Our joint purchasing office keeps about 9,000 liquid chromatography autosamplers running in public health laboratories. We are tendering for their sample transport unit, the exchangeable assembly that carries the needle between well plates, vials, wash port and needle seat.

Positions are from the middle of the autosampler's socket, seen from the front.

1. Supply 1,500 a year; price aim €900 each.
2. Serve two plates of 127.76 x 85.48 mm, long sides front to rear. Their centres are 92 mm apart, about a line 125 mm to the left. Well rows lie 165 to 264 mm ahead. Vials, port and seat lie over the same depth, from 30 mm left to 2 mm right.
3. Travel at least 50 mm vertically.
4. Pierce septa with 30 N at the needle, its tip straying sideways by 1 mm at most.
5. Carry 50 g: our needle, on a 2 mm pin with a 1.6 mm neck, and its capillary. The needle is changed by hand.
6. Hold vials down with 2.5 N while the needle withdraws from 40 mm deep, and report the height of the vial's top.
7. Move at 125 mm/s across and 50 mm/s vertically; finish any horizontal move in 2 s.
8. Fit a bay 360 wide, 200 high and 140 mm deep, its front 60 mm ahead of the socket. Parked, reach no more than 160 mm out of it. Weigh under 4 kg.
9. Plug in from above by one male 96-way DIN 41612 connector, screws 90 mm apart, mounting face 15.5 mm above the base, mating force 90 N. Level pins 3.5 mm thick, tops 12 mm up, locate it 22 and 178 mm left, at the front; a catch (20 mm right, 63 ahead, 173 up) and base slot (95 left, 19 behind) hold it.
10. Use the host's three two-phase stepper outputs (24 V, 0.5 A) and encoder inputs.
11. Read nine reflective tray marks, 26 mm up, in threes 8.5 mm apart, centred 49.5, 137.5 and 219 mm to the left. Let the host read the unit's revision.
12. Withstand methanol and acetonitrile vapour. Belts and motors: changeable with hand tools.

# The design

Sizes run from the left wall (X), the front face (Y, rearward) and the feet (Z). The socket is then at X 258, Y 60, and the well rows lie 105 to 204 mm ahead of the front face. Two loads size the structure: 30 N upward at the needle and 90 N upward at the connector.

**Reaching the front row, yet parking short**

1. *Layout.* A straight fore-and-aft axis needs a beam out to 204 mm, and it parks there; the limit is 160. So a slide travels across, an arm rises on it, and a carrier turns under the arm's end. That uses exactly three motor outputs. The arm's nose stands 142 mm out.
2. *Carrier length.* The turning axis is 117 mm ahead and travels from X 43.5 to 223.5. The front right corner of the vial strip, at X 260, needs √(87² + 36.5²) = 94 mm. Above 104 mm, the inner wells of the right plate fall into a dead strip. I take 97 mm.
3. *Turning range.* Wells need 97 degrees each way. Stops at 150 left and 168 right let the carrier fold back for parking. A notch in the arm passes the vial holder's yoke there.

**Stiffness behind a long lever**

4. *X guide.* Piercing rocks the slide with 30 N x 0.274 m = 8.2 N m, or 114 N at each edge of a 72 mm wide rail. Two 8 mm steel rods over a 290 mm span would each bow 1.4 mm. A flat aluminium rail, screwed to the back wall at six points, avoids that span. The price aim led me to a plain sliding carriage, not balls; point 9 overturns that.
5. *Z guide.* Here sliding fails. The needle is 237 mm ahead of the screw, so a 46 mm carriage takes 30 x 237 / 46 = 155 N at each end. At a friction of 0.15 that adds 46 N of drag, more than the motor has spare. A wide miniature ball rail is used.
6. *Arm.* It is a channel 19 mm deep, open below for the hub, with a 4 mm roof. Its walls grow from 2.6 to 4.2 mm at the neck, where the belt passes through a window.
7. *Theta bearings.* Two 6801 bearings stand 13.2 mm apart, so piercing loads them with 30 x 97 / 13.2 = 220 N. A stalled Z motor gives 808 N, against a static rating of 1,040 N. A wave spring preloads them.

**Three equal motors**

8. All axes use a 35 mm can stepper with a 512-line encoder: 28 mN m running, 45 at a stall. Belt loss and bush drag leave 24 and 40.

| Axis | Drive | Available | Needed |
|---|---|---|---|
| X | 2:1 belt, 10 mm lead | 17 N, about 10 at top speed | about 7 N drag with the sliding carriage, 3 N to accelerate 1.2 kg |
| Z | 3:1 belt, 4 mm lead | 66 N while piercing, about 26 at top speed | 39 N while piercing |
| Theta | 4:1 belt | 0.10 N m | about 0.02 N m plus drag, to bring 0.0009 kg m² to 180 degrees/s in 0.15 s |

Z needs 30 N for the septum, 5.6 for the vial holder and about 8.4 for guide drag, less 5 of arm weight. A motor straight on the Z screw would give only about 26 N.

9. X loses some pull because its nut sits 63.5 mm above the rail's middle on a 63 mm carriage: 2 x 0.15 x 63.5 / 63 = 30%. I accept this offset to keep the screw clear of the rail, but at top speed it leaves only 0.7 x 10 = 7 N, which the drag alone uses up. The sliding X carriage and its aluminium rail, still drawn in the model below, must therefore give way to a ball carriage on a rail with hardened tracks before release. That is more than a swap. A guide like Z's has a rail 24 mm wide, which takes 8.2 / 0.024 = 340 N at each edge and hands it to 1.5 mm sheet; and its carriage's screws, 15 mm apart, would lie behind the Z guide, out of reach. A stiff seat for the rail and a plate between carriage and slide, all within the 18 mm from slide to back wall, have to be worked out, and so has what they add to price and mass.

**Holding the vial and the needle**

10. A foot on two 2.5 mm rods slides 44 mm through the carrier's tip. A cord links it to a long spring lying in the carrier, which pulls with about 4 to 8 N. A spring round the needle would need its length below the carrier.
11. The spring's runner carries a magnet past four Hall sensors, which report the foot's height.
12. The needle's pin enters a socket from below. A spring-steel fork snaps into its neck and is spread by hand through a window.

**One connector, no loose cable**

13. The frame is welded 1.5 mm stainless sheet, which suits the mass limit. The connector is soldered to its board first, and both swing into a notch in the floor. Two upturned ties, one at each end of the connector, carry the 90 N into the back and right walls. Tabs at the top front and under the rear meet the host's catch and slot; without them, 30 N at the needle would tip the unit back.
14. Flat flexible circuits roll in one loop for X and one for Z. Screwed bars clamp their ends, except where the X loop is bonded to the floor, so that no solder joint bends. A narrow tail serves the carrier.
15. Three blocks hold the tray sensors. The slide carries a tag reader; the revision tag sits behind the front rail.

**Making 1,500 a year**

- Frame sheets, bracket and front rail: laser-cut and bent stainless 304.
- Slide, arm and carrier: investment-cast A356, heat-treated to temper T6, then machined at their seats. Milling from solid wastes most of the block; die-casting tools spread badly over this volume.
- Pinions and screw pulleys: moulded acetal, with a flat in the bore. Walls are kept even against sinking.
- Hub: turned 6061-T6, because its threads lie beside a bearing seat.
- Covers, sensor blocks and flex clamps: moulded, the rear cover in polypropylene, the rest in PBT-GF30; the covers' walls have draft.
- Spindle, sleeves, bearing spacer and foot: turned stainless 303. Rods: hardened 420, ground.
- Rollers, sheave, runner and bushes: turned acetal. Bearing blocks: milled 6061-T6.
- Tip plate: laser-cut stainless. Needle clamp: laser-cut spring steel. Yoke: laser-cut brass, reamed. Connector spacer: laser-cut acetal.
- Spring guide: sawn acetal tube. Springs: coiled stainless wire. Boards: etched FR4.
- Bought: motors, belts, guides, lead screws with nuts, bearings, connector, plugs and standard screws.

**Assembly and service**

1. Press clinch nuts into the back; spot-weld back, walls and floor.
2. Swing in the main board; add spacer and connector screws.
3. Fit the X rail. Pass the built-up X screw through the left wall's window; add bracket, motor and belt.
4. Build the arm: hub, spindle, nut, motor, belt, then rollers.
5. Build the slide with Z guide, motor, arm, screw and belt. A spring sets belt tension before the Z and theta motor screws are tightened.
6. Rivet on the right sensor block. Hang the slide on its carriage, then add the two left blocks, front rail and cover.
7. Screw on the finished carrier and plug in its tail.

Service reverses this. Z and theta belts need the slide out, and so the rear cover, the front rail and the two left sensor blocks off.

**Check against the brief**

- Volume: processes chosen for 1,500 a year. Price: not costed; served by one motor type, moulded pulleys and sheet frame, while a ball guide for X works against it. Parts and assembly time have to be priced before we tender.
- Reach: met for all wells and the vial strip. A dead strip up to 14 mm wide remains between the plates, at X 126.5 to 140.5; the nearest wells are at 118.5 and 147.5.
- Vertical travel: met, 56 mm against 50.
- Piercing force: met, 66 N against 39 needed.
- Tip straying: to be tested; the arm alone is estimated at 0.6 mm. That leaves 0.4 for carrier, bearings, guides and back wall, whose shares must be worked out along with the new X guide.
- Payload and needle change: 50 g is allowed for in the turning torque; clamp life to be tested.
- Hold-down: stroke met, 44 mm. The spring gives 3.8 N at least; force at the foot and the reading of the vial's height are to be tested.
- Speeds: 125 mm/s across is missed on the sliding carriage, which leaves no pull for accelerating. On balls it is to be tested, because X drag is an estimate; so is the vertical speed. At 125 mm/s the longest traverse takes 180 / 125 = 1.4 s plus ramps; the widest turn, 265 degrees from parking to the left plate's rear wells, takes 1.5 s plus ramps at 180 degrees/s. With its 0.15 s ramps the turn meets the 2 s limit, at 1.6 s; the traverse does so if the ball guide lets X reach its speed.
- Bay: met, 323 wide, 178 above the base and 124 deep, against 360, 200 and 140; only the rear tab goes 2 mm below the base, into its slot.
- Parked reach: the arm's nose meets it at 142 mm; the bow of the carrier's tail is to be tested.
- Mass: estimated at 3.2 kg with the sliding X guide; to be weighed.
- Connector, pins, catch and slot: positions met, with the mounting face at 22 - 1.5 - 5 = 15.5 mm, pin slots at X 80 and 236, and tabs at X 277.5 and 163.5, within 0.5 mm of catch and slot; 90 N mating to be tested.
- Motor outputs: met, three at 24 V and 0.5 A. Encoder inputs: one encoder per motor; the buyer has yet to confirm line count and signal level.
- Tray marks: positions met, X 39, 120.5 and 208.5 at 26 mm up. The sensors scatter, so the host must be taught a threshold for each. We must ask the buyer whether it can store them; if not, the main board has to do the comparing. Reading the revision tag is to be tested.
- Solvent vapour: to be tested, belts first.
- Bench service: met with hand tools; a spare motor comes with its pinion pressed on.

Two further weak spots: there is no brake, so drag and detent alone hold the unpowered arm, whose weight puts about 0.4 mN m on the motor against 2.4 of bush drag. And the arm relies on the host, which should stop Z at 72 N, read from the motor's lag: a full stall of 110 N is estimated to put 145 MPa on the arm, whose A356 has a handbook minimum yield of only about 165, and that only in temper T6. The limit would hold it to 145 x 72 / 110 = 95 MPa, but the host is the buyer's, so whether it can do this is still to be settled with them.

design.py (build123d, millimetres) builds the pieces and their assembly, and ends with product, the parts list, where each made piece names the folder of its shop programs. Its other words: bodies: what moves as one, the first standing still; joins: how the copies of a body hold; joints: a tree, each at 0 in the pose drawn; stops: copies that meet at the end of a range; couples: gears, screws, belts and cables; springs: their two ends; cables: drawn only; order: each copy with the way it comes from, and how far; show: about six seconds of the product at work; stands: false if it is held, hung or bolted down; mounted: what a wall, door or bench holds; part_of: the larger machine; yearly: how many are made in a year; spec: the ratings, loads, sizes and flows of such a product; drives: what moves each axis; tools: tool points with their payload; unit: two parts of one bought reducer or screw. Part 1 of 4:

FILE: design.py
"""X-Z-theta needle transport of a well-plate autosampler.

Pieces are drawn as they stand in service: X to the right from the left wall, Y rearward from the front face,
Z up from the feet."""
import math
from functools import cache

from build123d import *


SUB = Mode.SUBTRACT

# Frame: 1.5 stainless sheet, every inside radius one thickness
# Every cut edge is broken 0.2 to 0.3: the walls are tumbled; back, floor and front rail are too long for that, and are brushed. The break is not drawn
WIDTH, HEIGHT, DEPTH = 318, 174, 75
T, RAIL_T = 1.5, 1
BEND = 2 * T  # from an outside face to where its bend starts
FLOOR = 22  # top of the floor
TOP_END, TOP_FLANGE = 285, 167
TOP_WINDOW, TOP_WINDOW_AT = (71, 41), (112.5, 29.5)
TOP_HOLES = [(224, 30, 12), (20, 23, 5.5), (268, 28, 5.5), (9, 28, 3), (279, 22, 3), (279, 38, 3)]
TOP_TAB_X, TOP_TAB_W, TOP_TAB_OUT = 277.5, 10, 14
ACCESS_X, ACCESS_Z, ACCESS_D = (40, 127, 214), 124, 20
LAP_Z, LAP_W = (45, 105), 15  # rear laps of the side walls
WALL_HOLES, WALL_HOLE_D = [(6.5, 153), (23, 148), (20, 116)], 8
BELT_WINDOW = (35, 110, 156)  # front edge, bottom, top
STEP_X, FOOT_DEPTH, LAP_END = 17, 37, 40
POST_X = 302  # inner edge of the right wall's front flange
GUARD_KNEE, GUARD_LIP, GUARD_ANGLE = 7, 4.5, 30
GUARD_FUNNELS, GUARD_GATE, GUARD_SLITS = (80, 236), (147, 168, 14), (29, 308)
REAR_TAB = (156, 171)
BACK_TIE, WALL_TIE, RELIEF = (198, 211.5, 50), (43, 57, 36), 2  # ends and top of the tabs that hang the floor on back and right wall, one at each end of the connector
FLOOR_WINDOW = (130, 172, 48, 72)
RAIL_FRONT, RAIL_Z, RAIL_LIP = 0.5, (23.5, 59), 2.5  # the top edge is folded back
RAIL_SLOTS, RAIL_SLOT, RAIL_SLOT_Z = (45, 86, 127.5, 216), (24, 7.5), 47.5
RAIL_TABS, RAIL_TAB_W, RAIL_TAB_L, RAIL_TAB_ANGLE = (80, 150.5, 177.5, 245.5, 278.5), 9, 9, 12  # they wedge behind the guard strip
FORK_X, FORK_Z, FORK_L, FORK_ANGLE = 292, (47, 52), 13, 15  # the rail's tongue behind the right wall's flange
TAG_WINDOW_X = 172.5
RIVET_D, RAIL_RIVET, RAIL_SIDE_RIVET = 3, (9, 11), (8, 41)
TOP_RIVET, FLOOR_RIVETS, COVER_GRIP = (50, 65), [(38, 68), (310.5, 62)], 3.8
FLEX_RIVET = (94, 44)  # pins an ear that runs on beside the X loop's flex; the ear is not drawn
LOOP_ANCHOR = 125  # the X loop is bonded to the floor as far as that x, and is 185 long from there to its clamp
MAIN_BOARD_RIVETS = [(206, 44), (262, 34)]
WELD_D, WELD_DENT, TOP_WELDS, LAP_WELDS = 5.5, 0.15, [(7, 14), (18.5, 14), (268, 19), (268, 38), (279, 13), (279, 30)], [(7, 52), (18.5, 52)]
GUARD_WELD, FOOT_WELDS, LOCATOR_D = (303, 14), [(17, 12), (25, 12)], 5  # the left lap's locating hole, for the welding jig
TAG, TAG_X, ANTENNA = (12, 3, 6), 150, 8  # the unit's revision tag and the slide's reading coil

# Rear cover
COVER_WALL, COVER_FRONT, COVER_BACK, COVER_DRAFT = 2, 58, 82.5, 1
COVER_X, COVER_LIP_END, COVER_ROUND = (-4, 316), 273, (3.5, 9)  # radii at the lower and the upper rear edge
COVER_CORNER_Z, COVER_SHUT_OFF = 156, 3  # under its cut corner; the steps of its rim lean by that angle, at which the mould's halves shut
CHEEK_FRONT, CHEEK_Z, PEAK_FRONT, PEAK_END = 32, (92, 151), 51, 22  # cheek over the belt window, and the lip's peak above it
BULGE_AT, BULGE, BULGE_BACK, BULGE_TAPER = (28.5, 135.5), (63, 79), 124, 5  # its depth

# Tray sensors and host connector
SENSOR_X, SENSOR_PITCH, SENSOR_Z = (39, 120.5, 208.5), 8.5, 26
SENSOR_FACE, SENSOR_DEPTH, SENSOR_LEG_W = 2, 4.5, 14
SENSOR_RIVET_Z, SENSOR_LEG_T, BOARD_PEG_D, BOARD_PEGS = 14, 2, 1.2, [(-12.8, 0), (12.8, 0)]
SENSOR_RIVETS = [(x + way * SENSOR_PITCH / 2, SENSOR_RIVET_Z) for x in SENSOR_X for way in (-1, 1)]
STAKE_HEAD, STAKE_RIM = 0.4, 0.4
CONNECTOR, CONNECTOR_HOLES, CONTACT_PITCH = (258, 60), 90, 2.54  # DIN 41612 type R, male, 3 x 32
CONNECTOR_H, CONNECTOR_FLANGE, SPACER, CONTACT_SLOT = 11.5, 2.5, (96, 15, 5), (81, 7)  # the spacer's form
BOARD_T = 0.8
MAIN_BOARD = (-82, 48, -43.5, 10)  # edges, from the connector's middle
BOARD_PIVOT, BOARD_CORNER = (220, 63), (6, 11.5)  # it swings in about that point, and its cut corner passes the right wall's tie
LOOP_SOCKET, REAR_SOCKET, FRONT_SOCKET, SENSOR_PADS = (-75, -8), (-59, -3), (34, -19), -18  # where the flex ends, behind the Z belt's track

# Flex circuits: width, and thickness at a clamp, where a stiffener is bonded on
X_FLEX, Z_FLEX, TAIL_FLEX, FLEX_SQUEEZE = (24, 1), (13.5, 0.9), (4, 0.8), 0.1
FLEX_CLAMP_W, FLEX_CLAMP_T, FLEX_CLAMP_EDGE = 5, 2, 2.25  # the screws stand that far from the flex

# Belts and pulleys: GT2 profile, 2 mm
PITCH, BELT_W, BELT_BACK, BELT_LAND, BELT_TOOTH, BELT_TOOTH_W = 2, 4, 0.38, 0.254, 0.75, 1.11
GROOVE_D, GROOVE_DEPTH, TEETH_W, PULLEY_FLANGE = 1.12, 0.76, 4.6, 0.8
PINION_TEETH, X_TEETH, Z_TEETH, HUB_TEETH, PULLEY_L, PULLEY_RIM = 12, 24, 36, 48, 6, 1.3
Z_PULLEY_L = TEETH_W + PULLEY_FLANGE  # it stops on the shoulder of the screw's flat, 0.6 short of the E-clip, which leaves room for the gate's vestige
PINION_AT, BELT_AT, THETA_LIFT = 2.2, 2.6, 1  # from the motor's mounting face; theta's stand further out, over its screws' heads
PRESS, PLASTIC_PRESS, SHAFT_FLAT = 0.02, 0.08, 0.5  # interference on a diameter; depth of a driving flat
WHEEL_STRAIN = 0.012  # interference of an acetal wheel, as a share of its shaft
PIN_D, STOCK = 2, 0.5  # dowels; what a casting carries on its machined faces

# Motors: 35 mm can steppers with HEDS-5500 encoders
CAN_D, CAN_L, CAP_D, CAP_L, ENCODER_L = 35, 10, 38, 5.5, 16.5
EAR_PITCH, Z_EARS, THETA_EARS, PILOT_D, SHAFT_D, TENSION_SLOT = 42, -33, 40, 10, 3, 3
KEY_HOLE = 3.5  # in floor and main board, for a 2 mm key to the Z motor's screws
MOTOR_X, MOTOR_Y, MOTOR_PLATE = 47, 25, 2.5  # Z and theta motors, x from the Z screw
SPRING_D, SPRING_WIRE, SPRING_L, SPRING_FREE, SPRING_COILS, SPRING_AT, SPRING_SEAT = 9, 0.9, 12, 18, 4, 5.3, 2
SPRING_X = MOTOR_X - CAN_D / 2 - SPRING_L

# X axis
X_RAIL_X, X_RAIL_Z, X_RAIL_W, X_RAIL_Y = (3.5, 312), 76.5, 72, 59.5
X_RAIL_SCREWS = [(x, X_RAIL_Z + z) for x in (22, 156.5, 291) for z in (-23.5, 23.5)]
X_CARRIAGE, X_CARRIAGE_SCREWS = (-27, 36), [(x, z) for x in (-23, 29) for z in (70, 92)]
X_SCREW_Y, X_SCREW_Z, X_SCREW_D, X_LEAD = 62.5, 140, 10, 10
X_NUT, X_NUT_SCREWS = (-20, 8), [(-10.5, ACCESS_Z), (-1.5, ACCESS_Z)]
X_CARRIAGE_RIM, HANGER_D = 5.5, 2.5
HANGERS = [(x, X_RAIL_Z + X_RAIL_W / 2 + X_CARRIAGE_RIM + HANGER_D / 2) for x in (-23, 30)]  # two dowels hang the slide square on the carriage's reference edge
BLOCK_X, BLOCK_T, BLOCK_W, BLOCK_FRONT, BLOCK_SCREWS = (16.5, 308.5), 8, 26, 52, 10
JOURNAL_D, BEARING_D, BEARING_W, SHOULDER_D = 5, 16, 5, 13  # ball bearing 625
SEAT_FIT, JOURNAL_FIT = 0.01, 0.005  # J7 and k5; the theta spindle is h5
SEAT_D = BEARING_D - SEAT_FIT
X_MOTOR_X, X_MOTOR_Y = 12, 101.3

# Slide and Z axis: x from the Z screw
SLIDE_X = 220
SLIDE_LEFT, SLIDE_WALL, SLIDE_RIGHT = -32, 2.5, 72
SLIDE_Y, SLIDE_FRONT, SLIDE_TOP = (51, 55.5), 6, 167.5
SHELF, SHELF_T = 32.5, 2  # its top, where the Z motor stands
SLIDE_BOARD, SLIDE_BOARD_RIVETS = (8, 49, 112, 162), [(44, 122), (13, 157)]
LOOP_Y, Z_LOOP_Y, Z_MOTOR_PADS, LOOP_PADS_Z, Z_LOOP_PADS_Z = 25, 19.5, 43.5, 113.5, 149.5  # where the flex is bonded to that board; the Z loop to its back, in the wall's notch
X_CLAMP_Z, Z_CLAMP_Z, Z_LOOP_BEND = 100, 134.5, 105
FLEX_NOTCH, ROOF_HOLES, ROOF_HOLE_D, ROOF_RECESS = (140, 152), [(-15.5, 38), (15.5, 38)], 9, (24, 35, 1)  # the recess's width, front edge and depth
ROOF_PORT, ROOF_PORT_D, SPOT_FACE = (27.5, 15), 6, (23, 0.4)  # a third hole, and the ring round the upper bearing
HOME_FLAG, HOME_FLAG_Z = (40, 33), 26  # under the shelf, for the X home sensor
Z_SCREW_Y, Z_SCREW_D, Z_LEAD = 23, 8, 4
Z_BEARINGS, Z_BOSS_D = (32, 161.5), 21
Z_FLOAT, WAVE_T = 0.6, 0.8  # the lower bearing locates the screw; the upper one slides on it under a wave washer
CLIP_GROOVE, CLIP_T, CLIP_ROOM = 3.2, 0.6, 19  # E-clips DIN 6799 outside both bearings
PULLEY_ROOM = (26, 0.7)  # under the shelf, for the Z pulley's flange
Z_RAIL, Z_RAIL_SCREWS, Z_RAIL_W, Z_RAIL_H = (39, 160), (60, 100, 140), 24, 8.5  # wide miniature rail, size 12
Z_CARRIAGE_Y, Z_CARRIAGE_Z, Z_CARRIAGE_W = 37, 119.5, 40
Z_RAIL_SEAT, LEDGE = (52, 146), 2  # rail and carriage each lie against a milled ledge
Z_CARRIAGE_SCREWS = [(x, Z_CARRIAGE_Z + z) for x in (-14, 14) for z in (-7.5, 7.5)]
Z_DOWN, Z_UP = 52, 4  # until the theta motor nears the Z motor

# Arm: x from the Z screw
ARM_Z, ARM_W, ARM_WALL, ARM_TOP, ARM_NOSE = (143, 162), 38, 2.6, 4, -142  # the roof carries most of the open channel's twist
ARM_STOP, ARM_SLOPE_END = 161, -2  # the belt box's rim falls to that height, at which it passes under the frame's flange and meets the slide's roof
NOSE_TAPER, NOSE_PAD = 3.5, (-134, -122, 0.4)  # a pad on the right wall: its ends, and how far it stands out
NECK_X, NECK_Y, NECK_WALL, FLOOR_FRONT = (-26, 15), -35, 4.2, -22  # the channel where it meets the belt box
WINDOW_R = (1.5, 3)  # left and right corners of the neck's window, where the twist passes from roof to floor
NOTCH_X, NOTCH_Y = 4.8, (-31, -15)  # takes the pusher's yoke at the right stop
ROOT_FLOOR, ROOT_X, ARM_FOOT, ARM_PLATE_Y = 146.5, (-25, 19.5), 103, 32
WING_Z, WING_FRONT, WING_END = 149.5, 4, 78
WEB_Y, WEB_R, ARCH_R, FLEX_PAD_X = 12, 11, 9.4, -13
NUT_Z, NUT_D, NUT_HOLE, NUT_FLANGE, NUT_SEAT = 112, 10.4, 11, (18, 3), 18.5  # the nut centres itself on the screw before its flange is screwed tight
NUT_SCREWS = [(way * 7.2, Z_SCREW_Y) for way in (-1, 1)]
HUB_X, HUB_Y = -9, -117
ARM_HOLES = [(-9, -66, 4.5), (0, -63, 5.5), (9, -67, 4.5), (-6.5, -88, 4.5), (7, -89.5, 4.5)]  # x from the arm's middle
ARM_SLOTS, ARM_RIVETS, ARM_RIVET_Z, ROOT_RIVET = (-40, -88), (-46, -100), 150.5, (10.5, 0.5)
NOSE_POCKET, NOSE_POCKET_X, NOSE_POCKET_Z = (12, 5.5, 1.2), -13, 152.5
BLOCK_HOLES, ARM_COUNTERBORE = (120.5, 133.5), 6.4
ROLLERS, ROLLER_D, ROLLER_L, SLEEVE_D, SLEEVE_L = [(-12.5, -4), (1.5, -4)], 12, 11.8, 5, 12.7
ARM_BOARD, ARM_BOARD_X, ARM_BOARD_RIVET, HEADER_Z = (9, 114, 142), -4.5, 118, 132.5
HEADER_RELIEF = 3.2  # the header's pins stand 2.2 out of the board's back

# Theta hub
THETA = 128  # direction of the needle, from +X
THETA_STOPS = (120, 438)  # left rear and right rear
HUB_Z, HUB_L = 137.5, 20
HUB_BEARING, HUB_BEARINGS, RING_D = (12, 21, 5), (1.5, 14.7), 14.6  # ball bearings 6801, and what bears on their inner rings
PRELOAD_SPRING, BOND_GAP = (18, 20.6, 1.5), 0.03  # a wave spring under the hub's shoulder sets the preload, and the lower outer ring is bonded where it comes to rest
HUB_ROOM = 17  # the arm's walls are hollowed to that radius, so that the belt slips up round the hub
HUB_SCREW_R, HUB_SCREW_ANGLES = 12.5, (84, 145, 260)
HUB_DOWEL, DOWEL_IN, DOWEL_OUT = 320, 4, 2  # clocks the carrier, on the screws' circle
STOP_ANGLE, STOP_Z, STOP_R, STOP_L, LUG_Z = 70, 3.5, 12, 8, 140  # a dowel stands out of the hub and meets a lug under the arm's left wall
THETA_FLAG = (22, 29)  # a second lug, behind the hub, for the home sensor
SPINDLE_BORE, SPINDLE_SINK, SPINDLE_KEY, SPINDLE_KEY_L, KEY_PLAY = 9.5, 14.8, 8, 6, 0.1  # the bore ends in a hexagon for an 8 mm key
SPINDLE_PITCH, SPINDLE_THREAD, SPINDLE_NUT = 0.75, (-1.2, 2.3), (14, 2.5)

# Carrier: x from the theta axis toward the needle, z from its underside
REACH, CARRIER_R, TIP_R, CARRIER_T, CARRIER_HUB_T, CARRIER_BORE = 97, 14.5, 7.8, 8, 10, 11.5
SPIGOT_D, SPIGOT_H, TAIL_ROOM, TAIL_FLOOR = HUB_BEARING[1] - 0.04, 1.3, 19, 6.8  # its ring goes into the hub's bore; the tail passes inside it
# The needle's holder is a 2 h6 pin with a 1.6 neck. Its end is a cone, 1 long, to a flat 1 across: this opens the clamp, passes the reamer's run-out and bears on the socket's flat floor.
# The capillary leaves it sideways between the bushes and runs back under the carrier to its fitting, clear of the pusher
FERRULE_HOLE, FERRULE_PILOT, FERRULE_TOP, HOLDER_CONE = 2, 1.9, 7, 1
FERRULE_REAMED = FERRULE_TOP - HOLDER_CONE + 0.4
LID_X, LID_TOP, LID_WALL, LID_BOSS, LID_BOSS_Z = 15.5, 12, 1.2, 4.3, 4.4
LID_ROUND, LID_CORNER = LID_WALL / 2, 2.5  # inside: under its roof, and at the rear corners, which join the bosses to the walls
TIP_PLATE_X, TIP_PLATE_T = 69, 0.5
ROOT_SCREWS, PLATE_SCREWS, TIP_SCREWS = [[(x, -y), (x, y)] for x, y in ((18.6, 10), (76, 6.2), (91.5, 5.3))]
TAIL_NOTCH = BOARD_T + TAIL_FLEX[1] - FLEX_SQUEEZE
LID_SCREWS, ROOT_SCREW_Z, ROOT_LUG_R = ROOT_SCREWS + PLATE_SCREWS, 1.2, 3.2
CARRIER_HOLES, CARRIER_HOLE_D, CARRIER_HOLE_SINK = [(24.5, -7.4), (24.5, 7.4)], 3, 3.8
CARRIER_BOARD_SCREWS, THETA_SENSOR, TAIL_PADS = [(38.5, -6), (38.5, 6)], (31, 2.5), 18
HALL_X, HALL_PITCH = 21, 14  # the pusher's encoder: four sensors over the runner's magnet, whose readings never repeat within the stroke
CHANNEL, CHANNEL_W, BAND_Z, TONGUE = (11.5, 85.6), 6.6, 4.7, 3.6  # the spring's channel, roofed from end to end by the board, whose tongues are twice that wide
GUIDE_D, GUIDE_WALL, GUIDE_PLAY = 6.35, 0.25, 0.2  # a tube lies still in it
GUIDE_L = CHANNEL[1] - CHANNEL[0] - 2 * GUIDE_PLAY
SHEAVE_AT, SHEAVE_D, SHEAVE_ROOT, SHEAVE_W, CORD_D = (89, 6.3), 6.2, 5, 2.4, 0.4
CLAMP_T, CLAMP_POCKET, CLAMP_X, CLAMP_ROOT, CLAMP_HALF = 0.4, 0.55, 70.5, 79, 4.2
CLAMP_EAR, CLAMP_PLAY = (3, 5.8), 0.1  # its ears locate it both ways in a pocket that is milled with the socket
CLAMP_FLANK, CLAMP_GRIP = 20, 0.55  # the slope of the legs' tips, and their distance from the needle's axis when empty
ROD_D, ROD_END, ROD_PITCH, STROKE = 2.5, 2, 7.5, 44
BUSH_D, BUSH_COLLAR, BUSH_OUT = 4.2, 5.2, 5
PLATE_PILOT, PLATE_CLEAR = BUSH_D + 0.12, BUSH_D + 0.4  # one bush centres the tip plate, the other passes freely, and the screws clock it; under the collars
FOOT_D, FOOT_T, FOOT_FLATS, YOKE_T = 13, 4, 11.4, 3
RUNNER_D, RUNNER_L, RUNNER_FLANGE, MAGNET_D, MAGNET_L = 4.4, 20.5, 1.2, 3, 15
RETURN_D, RETURN_WIRE, RETURN_L, RETURN_FREE, RETURN_COILS = 5.6, 0.5, 72.2, 111, 42  # about 4 to 8 N, of which 3.2 N or more reach the foot
BALL_SEAT, CORD_SLOT, RUNNER_BALL = 1.8, 1, 17.5  # the cord's ball ends drop into seats in runner and yoke
CORD_X = SHEAVE_AT[0] + (SHEAVE_ROOT + CORD_D) / 2 - REACH  # in the yoke, from the needle
RODS = [(REACH, -ROD_PITCH / 2), (REACH, ROD_PITCH / 2)]

X, Y, Z = Vector(1, 0, 0), Vector(0, 1, 0), Vector(0, 0, 1)
UP = (Align.CENTER, Align.CENTER, Align.MIN)


# ---------------------------------------------------------------- drawing aids
def level(z):
    """Sketch plane (X, Y) at that height."""
    return Plane.XY.offset(z)


def front(y):
    """Sketch plane (X, Z); a negative extrusion goes rearward."""
    return Plane.XZ.offset(-y)


def side(x):
    """Sketch plane (Y, Z); an extrusion goes to the right."""
    return Plane.YZ.offset(x)


def polar(r, angle, centre=(0, 0)):
    return centre[0] + r * math.cos(math.radians(angle)), centre[1] + r * math.sin(math.radians(angle))


def outline(*points):
    """A face through corners (u, v) or (u, v, corner radius)."""
    spots, corners = [Vector(*p[:2]) for p in points], []
    for i, p in enumerate(spots):
        if len(points[i]) == 2:
            corners.append([p])
            continue
        a, b, r = (spots[i - 1] - p).normalized(), (spots[(i + 1) % len(spots)] - p).normalized(), points[i][2]
        half = math.radians(a.get_angle(b)) / 2
        corners.append([p + a * (r / math.tan(half)), p + (a + b).normalized() * (r / math.sin(half) - r), p + b * (r / math.tan(half))])
    edges = []
    for corner, following in zip(corners, corners[1:] + corners[:1]):
        if len(corner) == 3:
            edges.append(Edge.make_three_point_arc(*corner))
        if (corner[-1] - following[0]).length > 1e-6:
            edges.append(Edge.make_line(corner[-1], following[0]))
    face = Face(Wire(edges))
    return face if face.normal_at().Z > 0 else -face


def mirrored(*half):
    """A face that is symmetric about the u axis, from the corners of one half."""
    return outline(*half, *[(u, -v, *r) for u, v, *r in half[::-1]])


def span(u0, u1, v0, v1, r=0):
    """A rectangle by its edges."""
    return outline(*[(u, v, r) if r else (u, v) for u, v in ((u0, v0), (u1, v0), (u1, v1), (u0, v1))])


def block(x0, x1, y0, y1, z0, z1, mode=Mode.ADD):
    extrude(level(z0) * span(x0, x1, y0, y1), z1 - z0, dir=Z, mode=mode)


def punch(spots, d):
    """Round holes in the open sketch."""
    with Locations(*spots):
        Circle(d / 2, mode=SUB)


def drill(plane, spots, d, depth):
    """Flat-bottomed holes from that plane; a positive depth runs along its normal."""
    with Locations(*[plane.location * Pos(*spot, depth / 2) for spot in spots]):
        Cylinder(d / 2, abs(depth), mode=SUB)


def bend(start, end, first, second, t=T):
    """A sheet's bend about the line start-end, from the direction first round to second."""
    start, end = Vector(start), Vector(end)
    section = Face(Wire.make_polygon([start + first * t, end + first * t, end + first * 2 * t, start + first * 2 * t]))
    revolve(section, Axis(start, first.cross(second)), first.get_angle(second))


def tongue(start, end, first, second, length, t):
    """That bend, and a flat of this length beyond it."""
    bend(start, end, first, second, t)
    section = Face(Wire.make_polygon([Vector(at) + second * k * t for at, k in ((start, 1), (end, 1), (end, 2), (start, 2))]))
    extrude(section, length, dir=first.cross(second).cross(second).normalized())


def blend(builder, r, *near):
    """Fillets the edge nearest to each of those points."""
    fillet([builder.edges().sort_by_distance(at)[0] for at in near], r)


def turned(*points):
    """Revolves the half section (radius, z) about Z."""
    revolve(Plane.XZ * outline(*points), Axis.Z)


def pitch_r(teeth):
    return teeth * PITCH / (2 * math.pi)


def tip_r(teeth):
    return round(pitch_r(teeth) - BELT_LAND, 2)


def groove_r(teeth):
    """Radius of the circle that the grooves' centres lie on."""
    return tip_r(teeth) - GROOVE_DEPTH + GROOVE_D / 2


def grooves(teeth, z):
    with BuildSketch(level(z)) as slots:
        with PolarLocations(groove_r(teeth) + 0.2, teeth):
            SlotCenterToCenter(0.4, GROOVE_D)
    return slots.sketch


def ears(angle, centre=(0, 0)):
    return [polar(EAR_PITCH / 2, angle + turn, centre) for turn in (0, 180)]


def motor_slots(angle, centre):
    """Slots along u in which a motor slides to tension its belt."""
    slot = lambda at, w: span(at[0] - (w + TENSION_SLOT) / 2, at[0] + (w + TENSION_SLOT) / 2, at[1] - w / 2, at[1] + w / 2, w / 2)
    return [slot(centre, PILOT_D + 0.4), *(slot(ear, 3.4) for ear in ears(angle, centre))]


def clamp_screws(flex, middle):
    return [middle + way * (flex[0] / 2 + FLEX_CLAMP_EDGE) for way in (-1, 1)]


def lug_end(theta, way, inner):
    """Y from the hub at which the stop pin's leading side meets the left wall's inner face, so far from the hub; way is the sense of the turn."""
    angle = math.radians(theta + STOP_ANGLE)
    return -inner * math.tan(angle) + way * PIN_D / 2 / math.cos(angle)


RIGHT_FLARE = math.degrees(math.atan2(NECK_X[1] - HUB_X - ARM_W / 2, NECK_Y - HUB_Y))  # of the arm's right wall
ARM_RIVET_PLANES = [Plane((HUB_X + ARM_W / 2 + (y - HUB_Y) * math.tan(math.radians(RIGHT_FLARE)), y, ARM_RIVET_Z), x_dir=Z, z_dir=X.rotate(Axis.Z, -RIGHT_FLARE)) for y in ARM_RIVETS]
X_CLAMP_SCREWS = [(y, X_CLAMP_Z) for y in clamp_screws(X_FLEX, LOOP_Y)]
Z_CLAMP_SCREWS = [(y, Z_CLAMP_Z) for y in clamp_screws(Z_FLEX, Z_LOOP_Y)]
KEY_HOLES = ears(Z_EARS, (SLIDE_X + MOTOR_X, MOTOR_Y))


# ---------------------------------------------------------------- frame
def make_back(welded=True):
    tab0, tab1, left, right = TOP_TAB_X - TOP_TAB_W / 2, TOP_TAB_X + TOP_TAB_W / 2, X_MOTOR_X - T, WIDTH - BEND - 0.2
    flange_end, knee, rear = tab0 - 2, HEIGHT - BEND, DEPTH - BEND
    with BuildPart() as back:
        with BuildSketch(level(HEIGHT - T)):
            add(outline((0, BEND), (flange_end, BEND), (flange_end, 5), (tab0, 5), (tab0, -TOP_TAB_OUT, 2), (tab1, -TOP_TAB_OUT, 2), (tab1, 4), (TOP_END, 4), (TOP_END, rear), (0, rear)))
            with Locations(TOP_WINDOW_AT):
                RectangleRounded(*TOP_WINDOW, 5, mode=SUB)
            with Locations((TOP_TAB_X, -3)):
                Rectangle(2.5, 12, mode=SUB)
            for x, y, d in [*TOP_HOLES, (*TOP_RIVET, RIVET_D)]:
                punch([(x, y)], d)
        extrude(amount=T)
        bend((0, BEND, knee), (flange_end, BEND, knee), Z, -Y)
        with BuildSketch(front(0)):
            add(outline((0, knee), (flange_end, knee), (flange_end, 162, 2), (253, 162, 2), (253, 169, 1), (249.5, 169, 1), (249.5, 165.5, 1), (246.5, 165.5, 1), (246.5, TOP_FLANGE), (0, TOP_FLANGE, 1)))
        extrude(amount=-T)
        bend((left, rear, knee), (TOP_END, rear, knee), Z, Y)
        with BuildSketch(front(DEPTH - T)):
            add(outline((left, knee), (TOP_END, knee), (TOP_END, 156, 1), (right, 156, 1), (right, 38, 1), (BEND + 0.2, 38, 1), (BEND + 0.2, 120, 1), (left, 120, 1)))
            punch([(x, ACCESS_Z) for x in ACCESS_X], ACCESS_D)
            punch(X_RAIL_SCREWS, 6.4)  # M5 clinch nuts
            punch([(x, X_SCREW_Z + way * BLOCK_SCREWS) for x in BLOCK_X for way in (-1, 1)], 3.4)
        extrude(amount=-T)
        if welded:
            drill(level(HEIGHT), TOP_WELDS + LAP_WELDS, WELD_D, -WELD_DENT)
    return back.part


def make_left_wall(welded=True):
    knee, rear, step, (window, sill, lintel) = HEIGHT - T - BEND, DEPTH - T, FLOOR + 0.5, BELT_WINDOW
    with BuildPart() as wall:
        with BuildSketch(side(0)):
            add(outline((3.5, knee), (71, knee), (71, lintel, 1), (window, lintel, 1), (window, sill, 1), (rear, sill), (rear, step + BEND), (5, step + BEND), (5, 28), (2.7, 28),
                        (2.7, RAIL_Z[1] + 1), (0.5, RAIL_Z[1] + 1), (0.5, 164), (3.5, 164)))
            punch(WALL_HOLES, WALL_HOLE_D)
            punch([RAIL_SIDE_RIVET], RIVET_D)
        extrude(amount=T)
        bend((BEND, 3.5, knee), (BEND, 71, knee), -X, Z)
        with BuildSketch(level(HEIGHT - 2 * T)):  # lap under the top plate
            add(outline((BEND, 3.5), (12, 3.5), (26, 9), (26, 71, 1), (BEND, 71)))
            punch([TOP_HOLES[1][:2]], TOP_HOLES[1][2])
            punch([TOP_HOLES[3][:2]], LOCATOR_D)
        extrude(amount=T)
        bend((BEND, rear, LAP_Z[0]), (BEND, rear, LAP_Z[1]), -X, Y)
        block(BEND, LAP_W, DEPTH, DEPTH + T, *LAP_Z)
        bend((BEND, 5, step + BEND), (BEND, rear, step + BEND), -X, -Z)
        with BuildSketch(level(step)):
            add(span(BEND, STEP_X - T, 5, rear))
            punch([RAIL_RIVET], RIVET_D)
        extrude(amount=T)
        bend((STEP_X - T, 5, step - T), (STEP_X - T, FOOT_DEPTH, step - T), Z, X)
        with BuildSketch(side(STEP_X)):  # foot
            add(outline((5, step - T), (FOOT_DEPTH, step - T), (FOOT_DEPTH, 0.5), (14, 0.5), (14, 0), (-1, 0), (-1, 6), (2, 8), (2, 18), (5, 18)))
            punch([(29, 9)], 4)
        extrude(amount=T)
        if welded:
            drill(level(HEIGHT - 2 * T), TOP_WELDS[:2] + LAP_WELDS, WELD_D, WELD_DENT)
    return wall.part


def make_right_wall():
    knee, inner, fore, rear, lip = HEIGHT - T - BEND, WIDTH - BEND, T + BEND, DEPTH - T, BEND - 0.2
    with BuildPart() as wall:
        with BuildSketch(side(WIDTH - T)):
            add(outline((fore, knee), (43, knee), (43, 137, 2), (rear, 137, 1), (rear, FLOOR + 1, 1), (42, FLOOR + 1, 2), (42, 0.5), (14, 0.5), (14, 0), (0, 0), (0, 3), (fore, 3)))
        extrude(amount=T)
        for z0, z1 in ((5, 19), (33, 77), (85, 156)):
            bend((inner, fore, z0), (inner, fore, z1), X, -Y)
        with BuildSketch(front(T)):  # front flange with its gusset
            add(outline((inner, 5), (POST_X, 5), (POST_X, 143), (286, 159), (286, 165), (inner - 5, 165), (inner - 5, 156), (inner, 156)))
        extrude(amount=-T)
        bend((inner, fore, knee), (inner, 43, knee), X, Z)
        with BuildSketch(level(HEIGHT - 2 * T)):  # lap under the top plate
            add(outline((inner, 43), (262, 43, 1), (262, BEND + 0.5), (TOP_END - 1, BEND + 0.5), (TOP_END - 1, lip), (inner - 1.5, lip), (inner - 1.5, fore), (inner, fore)))
            punch([TOP_HOLES[2][:2]], TOP_HOLES[2][2])
        extrude(amount=T)
        bend((TOP_END + 0.5, lip, knee), (inner - 1.5, lip, knee), Z, -Y)
        block(TOP_END + 0.5, inner - 1.5, lip - BEND, lip - T, 160, knee)
        bend((inner, rear, LAP_Z[0]), (inner, rear, LAP_Z[1]), X, Y)
        block(WIDTH - LAP_W, inner, DEPTH, DEPTH + T, *LAP_Z)
    return wall.part


def make_floor(welded=True):
    left, right, knee, rear = STEP_X + T + BEND, WIDTH - T - BEND, FLOOR - BEND, DEPTH + T
    guard0, guard1, (gate0, gate1, gate_top) = STEP_X + 3.5, WIDTH - 2, GUARD_GATE
    lips = [(GUARD_SLITS[0] + 1, GUARD_FUNNELS[0] - 5), (GUARD_FUNNELS[0] + 5, gate0), (gate1, GUARD_FUNNELS[1] - 5), (GUARD_FUNNELS[1] + 5, GUARD_SLITS[1] - 1)]
    tilt, notch, fold = Y.rotate(Axis.X, -GUARD_ANGLE), CONTACT_SLOT[0] / 2 + 0.5, FLOOR + T
    (back0, back1, back_top), (wall0, wall1, wall_top) = BACK_TIE, WALL_TIE
    with BuildPart() as floor:
        with BuildSketch(level(FLOOR - T)):
            add(outline((left + 2, BEND), (POST_X - 2.5, BEND), (POST_X - 2.5, 6), (right, 6), (right, rear, 1), (left, rear, 1), (left, 6), (left + 2, 6)))
            add(span(*FLOOR_WINDOW, 0.5), mode=SUB)
            with Locations((FLOOR_WINDOW[0] - 8, 66)):
                SlotOverall(8, 5, mode=SUB)
            add(span(CONNECTOR[0] - notch, CONNECTOR[0] + notch, CONNECTOR[1] - CONTACT_SLOT[1] / 2 - 1, rear + 2, 1), mode=SUB)  # board and connector come in from the rear, soldered
            add(span(back0 - RELIEF / 2, CONNECTOR[0], DEPTH - T, rear + 2), mode=SUB)
            add([span(x, x + RELIEF, DEPTH - T - RELIEF, rear + 2, RELIEF / 2) for x in (back0 - RELIEF, back1)], mode=SUB)  # reliefs at the ends of the bends
            add([span(right - RELIEF, right + RELIEF, y0, y1, (y1 - y0) / 2) for y0, y1 in ((LAP_END, wall0), (wall1, wall1 + RELIEF))], mode=SUB)
            punch([(CONNECTOR[0] + way * CONNECTOR_HOLES / 2, CONNECTOR[1]) for way in (-1, 1)], 2.7)
            punch([*FLOOR_RIVETS, FLEX_RIVET, *MAIN_BOARD_RIVETS], RIVET_D)
            punch(KEY_HOLES, KEY_HOLE)
        extrude(amount=T)
        for x, way, end in ((left, -1, FOOT_DEPTH), (right, 1, LAP_END)):  # laps for the side walls
            bend((x, 6, knee), (x, end, knee), Z, X * way)
            block(*sorted((x + way * T, x + way * BEND)), 6, end, 7, knee)
        bend((back0, DEPTH - T, fold), (back1, DEPTH - T, fold), -Z, Y)  # ties, which carry the connector's mating force
        extrude(front(DEPTH) * outline((back0, fold), (back1, fold), (back1, back_top, 2), (back0, back_top, 2)), T, dir=Y)
        bend((right, wall0, fold), (right, wall1, fold), -Z, X)
        extrude(side(right + T) * outline((wall0, fold), (wall1, fold), (wall1, wall_top, 2), (wall0, wall_top, 2)), T, dir=X)
        bend((REAR_TAB[0], rear, knee), (REAR_TAB[1], rear, knee), Z, Y)
        with BuildSketch(front(rear + T)):
            add(outline((REAR_TAB[0], knee), (REAR_TAB[0], -2, 2), (REAR_TAB[1], -2, 2), (REAR_TAB[1], knee)))
        extrude(amount=-T)
        bend((left + 2, BEND, knee), (POST_X - 2.5, BEND, knee), Z, -Y)
        with BuildSketch(front(0)):  # guard strip
            add(span(guard0, guard1, GUARD_KNEE, knee))
            add([span(guard0, GUARD_SLITS[0], BEND, GUARD_KNEE), span(GUARD_SLITS[1], guard1, BEND, GUARD_KNEE)])
            add([span(x - 1, x + 1, 0, 12) for x in GUARD_SLITS] + [span(gate0, gate1, 0, gate_top)], mode=SUB)
            add([outline((x - 5, GUARD_KNEE), (x + 5, GUARD_KNEE), (x + 2, 9.5), (x + 2, 13, 0.5), (x - 2, 13, 0.5), (x - 2, 9.5)) for x in GUARD_FUNNELS], mode=SUB)
            punch(SENSOR_RIVETS, RIVET_D)
        extrude(amount=-T)
        for k, (x0, x1) in enumerate(lips):  # lead-in lip, cut back at the funnels
            bend((x0, -T, GUARD_KNEE), (x1, -T, GUARD_KNEE), Y, tilt)
            with BuildSketch(Plane(Vector(0, -T, GUARD_KNEE) + tilt * T, x_dir=X, z_dir=tilt)):
                add(outline((x0, 0), (x1, 0), (x1 - 4.5, GUARD_LIP) if k % 2 == 0 else (x1, GUARD_LIP, 2), (x0 + 4.5, GUARD_LIP) if k % 2 else (x0, GUARD_LIP, 2)))
            extrude(amount=T)
        for x0, x1 in ((guard0, GUARD_SLITS[0] - 1), (GUARD_SLITS[1] + 1, guard1)):  # feet
            bend((x0, BEND, BEND), (x1, BEND, BEND), -Y, -Z)
            block(x0, x1, BEND, 14, 0, T)
        for x in RAIL_TABS:
            block(x - RAIL_TAB_W / 2 - 0.5, x + RAIL_TAB_W / 2 + 0.5, 0, BEND + 0.8, knee - 0.8, FLOOR, SUB)
        for x in SENSOR_X:
            block(x - SENSOR_LEG_W / 2 - 0.2, x + SENSOR_LEG_W / 2 + 0.2, 0, 6.2, knee - 0.8, FLOOR, SUB)
        if welded:
            drill(front(0), [GUARD_WELD], WELD_D, -WELD_DENT)
            drill(side(left - T), FOOT_WELDS, WELD_D, -WELD_DENT)
    return floor.part


def make_front_rail():
    (low, high), fold, end, tag = RAIL_Z, RAIL_FRONT + 2 * RAIL_T, POST_X - 3, TAG_WINDOW_X
    knee = high - 2 * RAIL_T
    with BuildPart() as rail:
        with BuildSketch(front(RAIL_FRONT)):
            add(outline((RAIL_T, low + 2), (BEND, low + 2), (BEND, low), (end, low), (end, 45.5), (FORK_X, 45.5), (FORK_X, 53.5), (POST_X + 6, 53.5, 1.5),
                        (POST_X + 6, high, 1.5), (end + 1.5, high), (end + 1.5, knee - 1), (end, knee - 1), (end, knee), (RAIL_T, knee)))
            add([span(x - 23, x + 15.5, FLOOR, 32, 1) for x in SENSOR_X], mode=SUB)
            with Locations(*[(x, RAIL_SLOT_Z) for x in RAIL_SLOTS]):
                RectangleRounded(*RAIL_SLOT, 1.5, mode=SUB)
            add([span(tag - 11.5, tag + 11.5, 43, 52.5, 1.5), span(tag - 13, tag + 13, 42, 45), span(tag - 2, tag + 2, 40.5, 43)], mode=SUB)
        extrude(amount=-RAIL_T)
        tongue((2 * BEND, fold, knee), (end, fold, knee), -Y, Z, RAIL_LIP, RAIL_T)
        for x in RAIL_TABS:
            tongue((x - RAIL_TAB_W / 2, fold, low), (x + RAIL_TAB_W / 2, fold, low), -Y, -Y.rotate(Axis.X, RAIL_TAB_ANGLE), RAIL_TAB_L, RAIL_T)
        tongue((FORK_X, fold, FORK_Z[0]), (FORK_X, fold, FORK_Z[1]), -Y, -Y.rotate(Axis.Z, FORK_ANGLE), FORK_L, RAIL_T)
        bend((RAIL_T, fold, 29), (RAIL_T, fold, 55), -Y, -X, RAIL_T)
        with BuildSketch(side(-RAIL_T)):
            add(outline((fold, 29), (13, 29, 1), (13, 55, 1), (fold, 55)))
            punch([RAIL_SIDE_RIVET], RIVET_D)
        extrude(amount=RAIL_T)
        bend((BEND, fold, low), (STEP_X - 2.5, fold, low), -Y, -Z, RAIL_T)
        with BuildSketch(level(low - 2 * RAIL_T)):
            add(outline((BEND, fold), (STEP_X - 2.5, fold), (STEP_X - 2.5, 17, 1), (BEND, 17, 1)))
            punch([RAIL_RIVET], RIVET_D)
        extrude(amount=RAIL_T)
    return rail.part


def make_motor_bracket():
    # Carries the X motor behind the back wall
    fold = DEPTH + BEND
    with BuildPart() as bracket:
        with BuildSketch(side(X_MOTOR_X - T)):
            add(outline((fold, -16), (fold + 13, -26.5), (X_MOTOR_Y + 10, -26.5, 4), (X_MOTOR_Y + 10, 26.5, 4), (fold + 13, 26.5), (fold, 16)))
            add(motor_slots(90, (X_MOTOR_Y, 0)), mode=SUB)
        extrude(amount=T)
        bend((X_MOTOR_X + T, fold, -16), (X_MOTOR_X + T, fold, 16), -X, -Y)
        with BuildSketch(front(DEPTH)):
            add(outline((X_MOTOR_X + T, -16), (28, -16, 2), (28, 16, 2), (X_MOTOR_X + T, 16)))
            punch([(BLOCK_X[0], way * BLOCK_SCREWS) for way in (-1, 1)], 3.4)
        extrude(amount=-T)
    return bracket.part


@cache
def cover_body(inset):
    """The rear cover as a solid, less inset all round; its right end runs on past the cut."""
    lean = math.tan(math.radians(COVER_DRAFT))
    with BuildPart() as body:
        for y in (CHEEK_FRONT - inset, COVER_BACK - inset):
            out = COVER_WALL - inset + (COVER_BACK - COVER_WALL - y) * lean
            with BuildSketch(front(y)):
                add(span(COVER_X[0] + COVER_WALL - out, COVER_X[1] + 20 - inset, FLOOR - T - out, HEIGHT + out, 3 - inset))
        loft()
        rear, half = COVER_BACK - inset, (COVER_WALL - inset) * (1 - lean)
        low, high, run = FLOOR - T - half, HEIGHT + half, rear * lean
        with BuildSketch(side(COVER_X[0] - 10)):
            add(outline((0, low - run), (rear, low, COVER_ROUND[0] - inset), (rear, high, COVER_ROUND[1] - inset), (0, high + run)))
        extrude(amount=WIDTH + 50, mode=Mode.INTERSECT)
        with BuildPart() as bulge:
            for y, shrink in ((COVER_BACK - COVER_ROUND[1], inset), (BULGE_BACK - inset, inset + BULGE_TAPER)):
                with BuildSketch(front(y)), Locations(BULGE_AT):
                    RectangleRounded(BULGE[0] - 2 * shrink, BULGE[1] - 2 * shrink, 12 - inset)
            loft()
            fillet(bulge.faces().sort_by(Axis.Y)[-1].edges(), 9 - inset)
    return body.part


def cover_trims():
    """What lies before the cover's rim, as a solid that runs well past it; the mould parts along its faces."""
    lean, (left, right), past = math.tan(math.radians(COVER_SHUT_OFF)), COVER_X, 30
    x0, x1, z0, z1, peak_foot = left - past, right + past, -past, HEIGHT + past, PEAK_END - PEAK_FRONT * lean
    notches = ((119, 178, 73), (REAR_TAB[0] - 1, REAR_TAB[1] + 1, COVER_BACK - COVER_WALL - 0.3), (CONNECTOR[0] - SPACER[0] / 2 - 0.5, CONNECTOR[0] + SPACER[0] / 2 + 0.5, CONNECTOR[1] + SPACER[1] / 2 + 1))
    with BuildPart() as trims:
        with BuildSketch(level(z0)):  # before both lips, and the right end
            add(outline((peak_foot, 0), (x1, 0), (x1, COVER_BACK), (right, COVER_BACK), (right - (COVER_BACK - COVER_FRONT) * lean, COVER_FRONT), (peak_foot + COVER_FRONT * lean, COVER_FRONT)))
        extrude(amount=z1 - z0)
        with BuildSketch(side(x0)):  # below and above the cheek
            add([outline((0, z0), (COVER_FRONT, z0), (COVER_FRONT, CHEEK_Z[0] - 4), (0, CHEEK_Z[0] + 4)), outline((0, CHEEK_Z[1] - PEAK_FRONT * lean), (PEAK_FRONT, CHEEK_Z[1]), (PEAK_FRONT, z1), (0, z1))])
        extrude(amount=PEAK_END + past - x0)
        with BuildSketch(level(COVER_CORNER_Z)):  # upper right corner
            add(outline((COVER_LIP_END - COVER_BACK * lean, 0), (x1, 0), (x1, COVER_BACK), (COVER_LIP_END, COVER_BACK)))
        extrude(amount=z1 - COVER_CORNER_Z)
        with BuildSketch(level(z0)):  # notches in the lower lip
            add([outline((start - y * lean, 0), (end + y * lean, 0), (end, y, 1), (start, y, 1)) for start, end, y in notches])
        extrude(amount=FLOOR + 3 - z0)
    return trims.part


def make_rear_cover(drilled=True):
    trims = cover_trims()
    with BuildPart() as cover:
        add(cover_body(0))
        add(cover_body(COVER_WALL), mode=SUB)
        add(trims, mode=SUB)
        if drilled:
            drill(level(HEIGHT - 1), [TOP_RIVET], RIVET_D, 5)
            drill(level(FLOOR), FLOOR_RIVETS, RIVET_D, -6)
    return cover.part


def make_connector_spacer():
    """Sets the connector down to the host's socket; open to the rear, so that it slides in round the soldered pins."""
    with BuildPart() as spacer:
        with BuildSketch():
            RectangleRounded(*SPACER[:2], 1)
            add(span(-CONTACT_SLOT[0] / 2, CONTACT_SLOT[0] / 2, -CONTACT_SLOT[1] / 2, SPACER[1], 0.5), mode=SUB)
            punch([(way * CONNECTOR_HOLES / 2, 0) for way in (-1, 1)], 2.7)
        extrude(amount=SPACER[2])
    return spacer.part


def make_sensor_block(staked=True):
    low, high, rivet_z, r = FLOOR - SENSOR_Z, SENSOR_Z - FLOOR, SENSOR_RIVET_Z - SENSOR_Z, BOARD_PEG_D / 2 - 0.05
    with BuildPart() as holder:
        with BuildSketch(front(0)):
            add(outline((-21, low), (14, low), (14, high, 0.5), (-14, high, 0.5), (-14, 0.5), (-21, 0.5)))
            with GridLocations(SENSOR_PITCH, 0, 3, 1):
                RectangleRounded(4.6, 4.2, 0.4, mode=SUB)
        extrude(amount=-SENSOR_FACE)
        block(-11.8, 11.8, SENSOR_FACE - 0.8, SENSOR_FACE, -2.1, 2.1, SUB)  # room for the sensors' leads
        block(-14, 14, SENSOR_FACE, SENSOR_DEPTH, high - 0.9, high)
        block(-14, 14, SENSOR_FACE, SENSOR_DEPTH, low, low + 0.9)
        block(-SENSOR_LEG_W / 2, SENSOR_LEG_W / 2, T, T + SENSOR_LEG_T, rivet_z - RIVET_D, low)
        drill(front(T), [(way * SENSOR_PITCH / 2, rivet_z) for way in (-1, 1)], RIVET_D, -SENSOR_LEG_T)  # on snap rivets, so that it comes off when the slide has to come out
        with BuildSketch(front(SENSOR_FACE)), Locations(*BOARD_PEGS):  # pegs, their ends melted over
            Circle(r)
        extrude(amount=-BOARD_T if staked else -BOARD_T - STAKE_HEAD * (1 + STAKE_RIM / r) ** 2)
        if staked:
            with BuildSketch(front(SENSOR_FACE + BOARD_T)), Locations(*BOARD_PEGS):
                Circle(r + STAKE_RIM)
            extrude(amount=-STAKE_HEAD)
    return holder.part

def flex_clamp(flex):
    """A bar that squeezes a loop's stiffened end, so that its solder joints lie still; its feet stand on z = 0."""
    (width, thick), screws = flex, clamp_screws(flex, 0)
    with BuildPart() as bar:
        with BuildSketch():
            SlotCenterToCenter(screws[1] - screws[0], FLEX_CLAMP_W)
            punch([(x, 0) for x in screws], 2.2)
        extrude(amount=FLEX_CLAMP_T)
        block(-width / 2 - 0.2, width / 2 + 0.2, -FLEX_CLAMP_W, FLEX_CLAMP_W, 0, thick - FLEX_SQUEEZE, SUB)
        blend(bar, 0.5, *[(0, way * FLEX_CLAMP_W / 2, thick - FLEX_SQUEEZE) for way in (-1, 1)])
    return bar.part


def make_x_flex_clamp():
    return flex_clamp(X_FLEX)


def make_z_flex_clamp():
    return flex_clamp(Z_FLEX)


# ---------------------------------------------------------------- boards
def make_main_board():
    left, right, fore, rear = MAIN_BOARD
    with BuildPart() as board:
        with BuildSketch():
            add(outline((left, fore, 1), (right - BOARD_CORNER[0], fore), (right, fore + BOARD_CORNER[1]), (right, rear, 1), (left, rear, 1)))
            punch([(way * CONNECTOR_HOLES / 2, 0) for way in (-1, 1)], 2.8)
            punch([Vector(KEY_HOLES[1]) - CONNECTOR], KEY_HOLE)
            punch([Vector(at) - CONNECTOR for at in MAIN_BOARD_RIVETS], RIVET_D + 0.4)
            with GridLocations(CONTACT_PITCH, CONTACT_PITCH, 32, 3):
                Circle(0.5, mode=SUB)
        extrude(amount=BOARD_T)
    return board.part


def make_sensor_board():
    with BuildPart() as board:
        with BuildSketch():
            add(span(-21.5, 15, -3, 3))
            punch(BOARD_PEGS, BOARD_PEG_D)
        extrude(amount=BOARD_T)
    return board.part


def make_slide_board():
    """Its x runs forward and its y upward on the slide."""
    with BuildPart() as board:
        with BuildSketch():
            add(span(-SLIDE_BOARD[1], -SLIDE_BOARD[0], *SLIDE_BOARD[2:], 1))
            punch([(-y, z) for y, z in SLIDE_BOARD_RIVETS], RIVET_D)
        extrude(amount=BOARD_T)
    return board.part


def make_arm_board():
    width, low, high = ARM_BOARD
    with BuildPart() as board:
        with BuildSketch():
            add(span(-width / 2, width / 2, low - ARM_BOARD_RIVET, high - ARM_BOARD_RIVET, 0.5))
            punch([(0, 0)], RIVET_D + 0.1)
        extrude(amount=BOARD_T)
    return board.part


def make_carrier_board():
    with BuildPart() as board:
        with BuildSketch():
            add(mirrored((CHANNEL[0], TONGUE), (17.5, TONGUE, 0.5), (17.5, 7), (22, 7), (24, 9), (44, 9), (72.5, 7.2), (72.5, TONGUE, 0.5), (CHANNEL[1] - 0.2, TONGUE)))
            punch(CARRIER_BOARD_SCREWS, 2.2)
        extrude(amount=BOARD_T)
    return board.part


# ---------------------------------------------------------------- X and Z axes
def make_bearing_block():
    """The bearing goes in from +z; the foot is at +y."""
    foot = DEPTH - T - X_SCREW_Y
    with BuildPart() as bearer:
        block(-BLOCK_W / 2, BLOCK_W / 2, BLOCK_FRONT - X_SCREW_Y, foot, -BLOCK_T / 2, BLOCK_T / 2)
        drill(level(BLOCK_T / 2), [(0, 0)], SEAT_D, -BEARING_W)
        drill(level(BLOCK_T / 2), [(0, 0)], SHOULDER_D, -BLOCK_T)
        chamfer(bearer.edges().filter_by(GeomType.CIRCLE).group_by(Axis.Z)[-1], 0.3)
        drill(front(foot), [(way * BLOCK_SCREWS, 0) for way in (-1, 1)], 3, 7.4)
        drill(front(foot), [(way * BLOCK_SCREWS, 0) for way in (-1, 1)], 2.5, 8.5)
    return bearer.part


def make_slide(machined=True):
    (face, rear), under, roof, r = SLIDE_Y, SHELF - SHELF_T, ARM_STOP + Z_UP, Z_BOSS_D / 2
    boss = outline((-r, Z_SCREW_Y - r, r), (r, Z_SCREW_Y - r, r), (r, face), (-r, face))
    with BuildPart() as slide:
        with BuildSketch(front(face)):  # back plate
            add(outline((SLIDE_LEFT, under), (X_CARRIAGE[1], under), (X_CARRIAGE[1], 118, 4), (SLIDE_RIGHT, 118, 4), (SLIDE_RIGHT, SLIDE_TOP), (SLIDE_LEFT, SLIDE_TOP)))
            punch([(SLIDE_RIGHT - 5, 124)], 4)
        extrude(amount=face - rear)
        with BuildSketch(side(SLIDE_LEFT)):  # left wall, notched for the Z flex
            add(outline((SLIDE_FRONT, under), (face, under), (face, SLIDE_TOP), (SLIDE_FRONT + 2, SLIDE_TOP, 2), (SLIDE_FRONT + 2, FLEX_NOTCH[1]), (40, FLEX_NOTCH[1]), (40, FLEX_NOTCH[0]), (SLIDE_FRONT, FLEX_NOTCH[0], 1)))
        extrude(amount=SLIDE_WALL)
        ribs = [*SLIDE_BOARD_RIVETS, X_CLAMP_SCREWS[0], Z_CLAMP_SCREWS[0]]
        for y, z in ribs:  # the board lies on these, and the flex clamps are screwed to them
            block(SLIDE_LEFT - 1, SLIDE_LEFT, y - 3.5, face, z - 3, z + 3)
        with BuildSketch(level(roof)):
            add(outline((SLIDE_LEFT, 10), (SLIDE_RIGHT - 14, 10, 6), (SLIDE_RIGHT - 14, face), (SLIDE_LEFT, face)))
        extrude(amount=SLIDE_TOP - roof)
        with BuildSketch(level(under)):  # shelf for the Z motor
            add(outline((SLIDE_LEFT, SLIDE_FRONT), (SLIDE_RIGHT, SLIDE_FRONT, 3), (SLIDE_RIGHT, 34, 6), (X_CARRIAGE[1], face), (SLIDE_LEFT, face)))
        extrude(amount=SHELF_T)
        extrude(level(SHELF) * boss, Z_BEARINGS[0] + BEARING_W + 2 - SHELF)
        extrude(level(Z_BEARINGS[1] - 1) * boss, roof - Z_BEARINGS[1] + 1)
        block(SPRING_X - 2, SPRING_X + SPRING_SEAT, MOTOR_Y - 7, face, SHELF, SHELF + 11.5)  # spring post
        block(21, 24, Z_CARRIAGE_Y + 1, face, SHELF, ARM_FOOT - Z_DOWN)  # lower stop
        block(HOME_FLAG[0] - 2, HOME_FLAG[0] + 2, HOME_FLAG[1] - 1.5, HOME_FLAG[1] + 1.5, HOME_FLAG_Z, under)
        block(-Z_RAIL_W / 2 - 3, -Z_RAIL_W / 2, face - LEDGE, face, *Z_RAIL_SEAT)
        block(SPRING_X, 21, Z_CARRIAGE_Y + 1, face, SHELF, SHELF + 11.5)
        drill(side(SPRING_X), [(MOTOR_Y, SHELF + SPRING_AT)], SPRING_D + 0.3, SPRING_SEAT)
        wall = SLIDE_LEFT + SLIDE_WALL
        blend(slide, 1.5, (wall, face, ARM_FOOT), (SPRING_X - 2, MOTOR_Y, SHELF), *[(x, face, z) for x in (-r, r) for z in (SHELF + 3, roof - 2)],
              *[(x, y, z) for x, y in ((wall, 30), (wall + 10, face), (-r, 40), (r, 40), (r + 2, face)) for z in (SHELF, roof)])
        blend(slide, 0.8, *[(SLIDE_LEFT, y, z + way * 3) for y, z in ribs for way in (-1, 1)])
        if machined:
            screw = [(0, Z_SCREW_Y)]
            drill(level(under), screw, SHOULDER_D, 10)
            drill(level(under), screw, SEAT_D, Z_BEARINGS[0] + BEARING_W - under)
            drill(level(SLIDE_TOP), screw, SHOULDER_D, -10)
            drill(level(SLIDE_TOP), screw, SEAT_D, Z_BEARINGS[1] - SLIDE_TOP)
            drill(level(under), screw, CLIP_ROOM, Z_BEARINGS[0] - under)
            drill(level(under), screw, *PULLEY_ROOM)
            drill(level(SLIDE_TOP), screw, CLIP_ROOM, Z_BEARINGS[1] + BEARING_W - SLIDE_TOP)
            mouths = slide.edges().filter_by(GeomType.CIRCLE).filter_by(lambda e: abs(e.radius - SEAT_D / 2) < 0.01).sort_by(Axis.Z)
            chamfer([mouths[0], mouths[-1]], 0.3)
            drill(level(SLIDE_TOP), ROOF_HOLES, ROOF_HOLE_D, roof - SLIDE_TOP)
            drill(level(SLIDE_TOP), [ROOF_PORT], ROOF_PORT_D, roof - SLIDE_TOP)
            drill(level(SLIDE_TOP), screw, SPOT_FACE[0], -SPOT_FACE[1])
            with BuildSketch(level(SLIDE_TOP)):
                add(span(-ROOF_RECESS[0] / 2, ROOF_RECESS[0] / 2, ROOF_RECESS[1], rear + 5, 3))
            extrude(amount=-ROOF_RECESS[2], mode=SUB)
            extrude([level(under) * slot for slot in motor_slots(Z_EARS, (MOTOR_X, MOTOR_Y))], SHELF_T, mode=SUB)
            drill(front(rear), X_CARRIAGE_SCREWS, 3.4, rear - face)
            drill(front(rear), X_NUT_SCREWS, 3, rear - face)
            drill(front(rear), [(0, z) for z in Z_RAIL_SCREWS], 4, rear - face)
            drill(front(rear), HANGERS, HANGER_D - PRESS, rear - face)
            drill(side(SLIDE_LEFT - 1), SLIDE_BOARD_RIVETS, RIVET_D, SLIDE_WALL + 1)
            drill(side(SLIDE_LEFT - 1), X_CLAMP_SCREWS + Z_CLAMP_SCREWS, 2, SLIDE_WALL + 1)
    return slide.part


def nose_pocket():
    """The keyed recess in the arm's nose, as a solid."""
    width, height, depth = NOSE_POCKET
    with BuildPart() as pocket:
        with BuildSketch(front(ARM_NOSE)), Locations((NOSE_POCKET_X, NOSE_POCKET_Z)):
            Rectangle(width, height)
            with Locations((2, height / 2), (-3, -height / 2)):
                Circle(1.6)
        extrude(amount=-depth)
        block(NOSE_POCKET_X - width / 2, NOSE_POCKET_X + width / 2, ARM_NOSE, ARM_NOSE + ARM_WALL + 0.5, NOSE_POCKET_Z - height / 2, NOSE_POCKET_Z - 0.8)
    return pocket.part
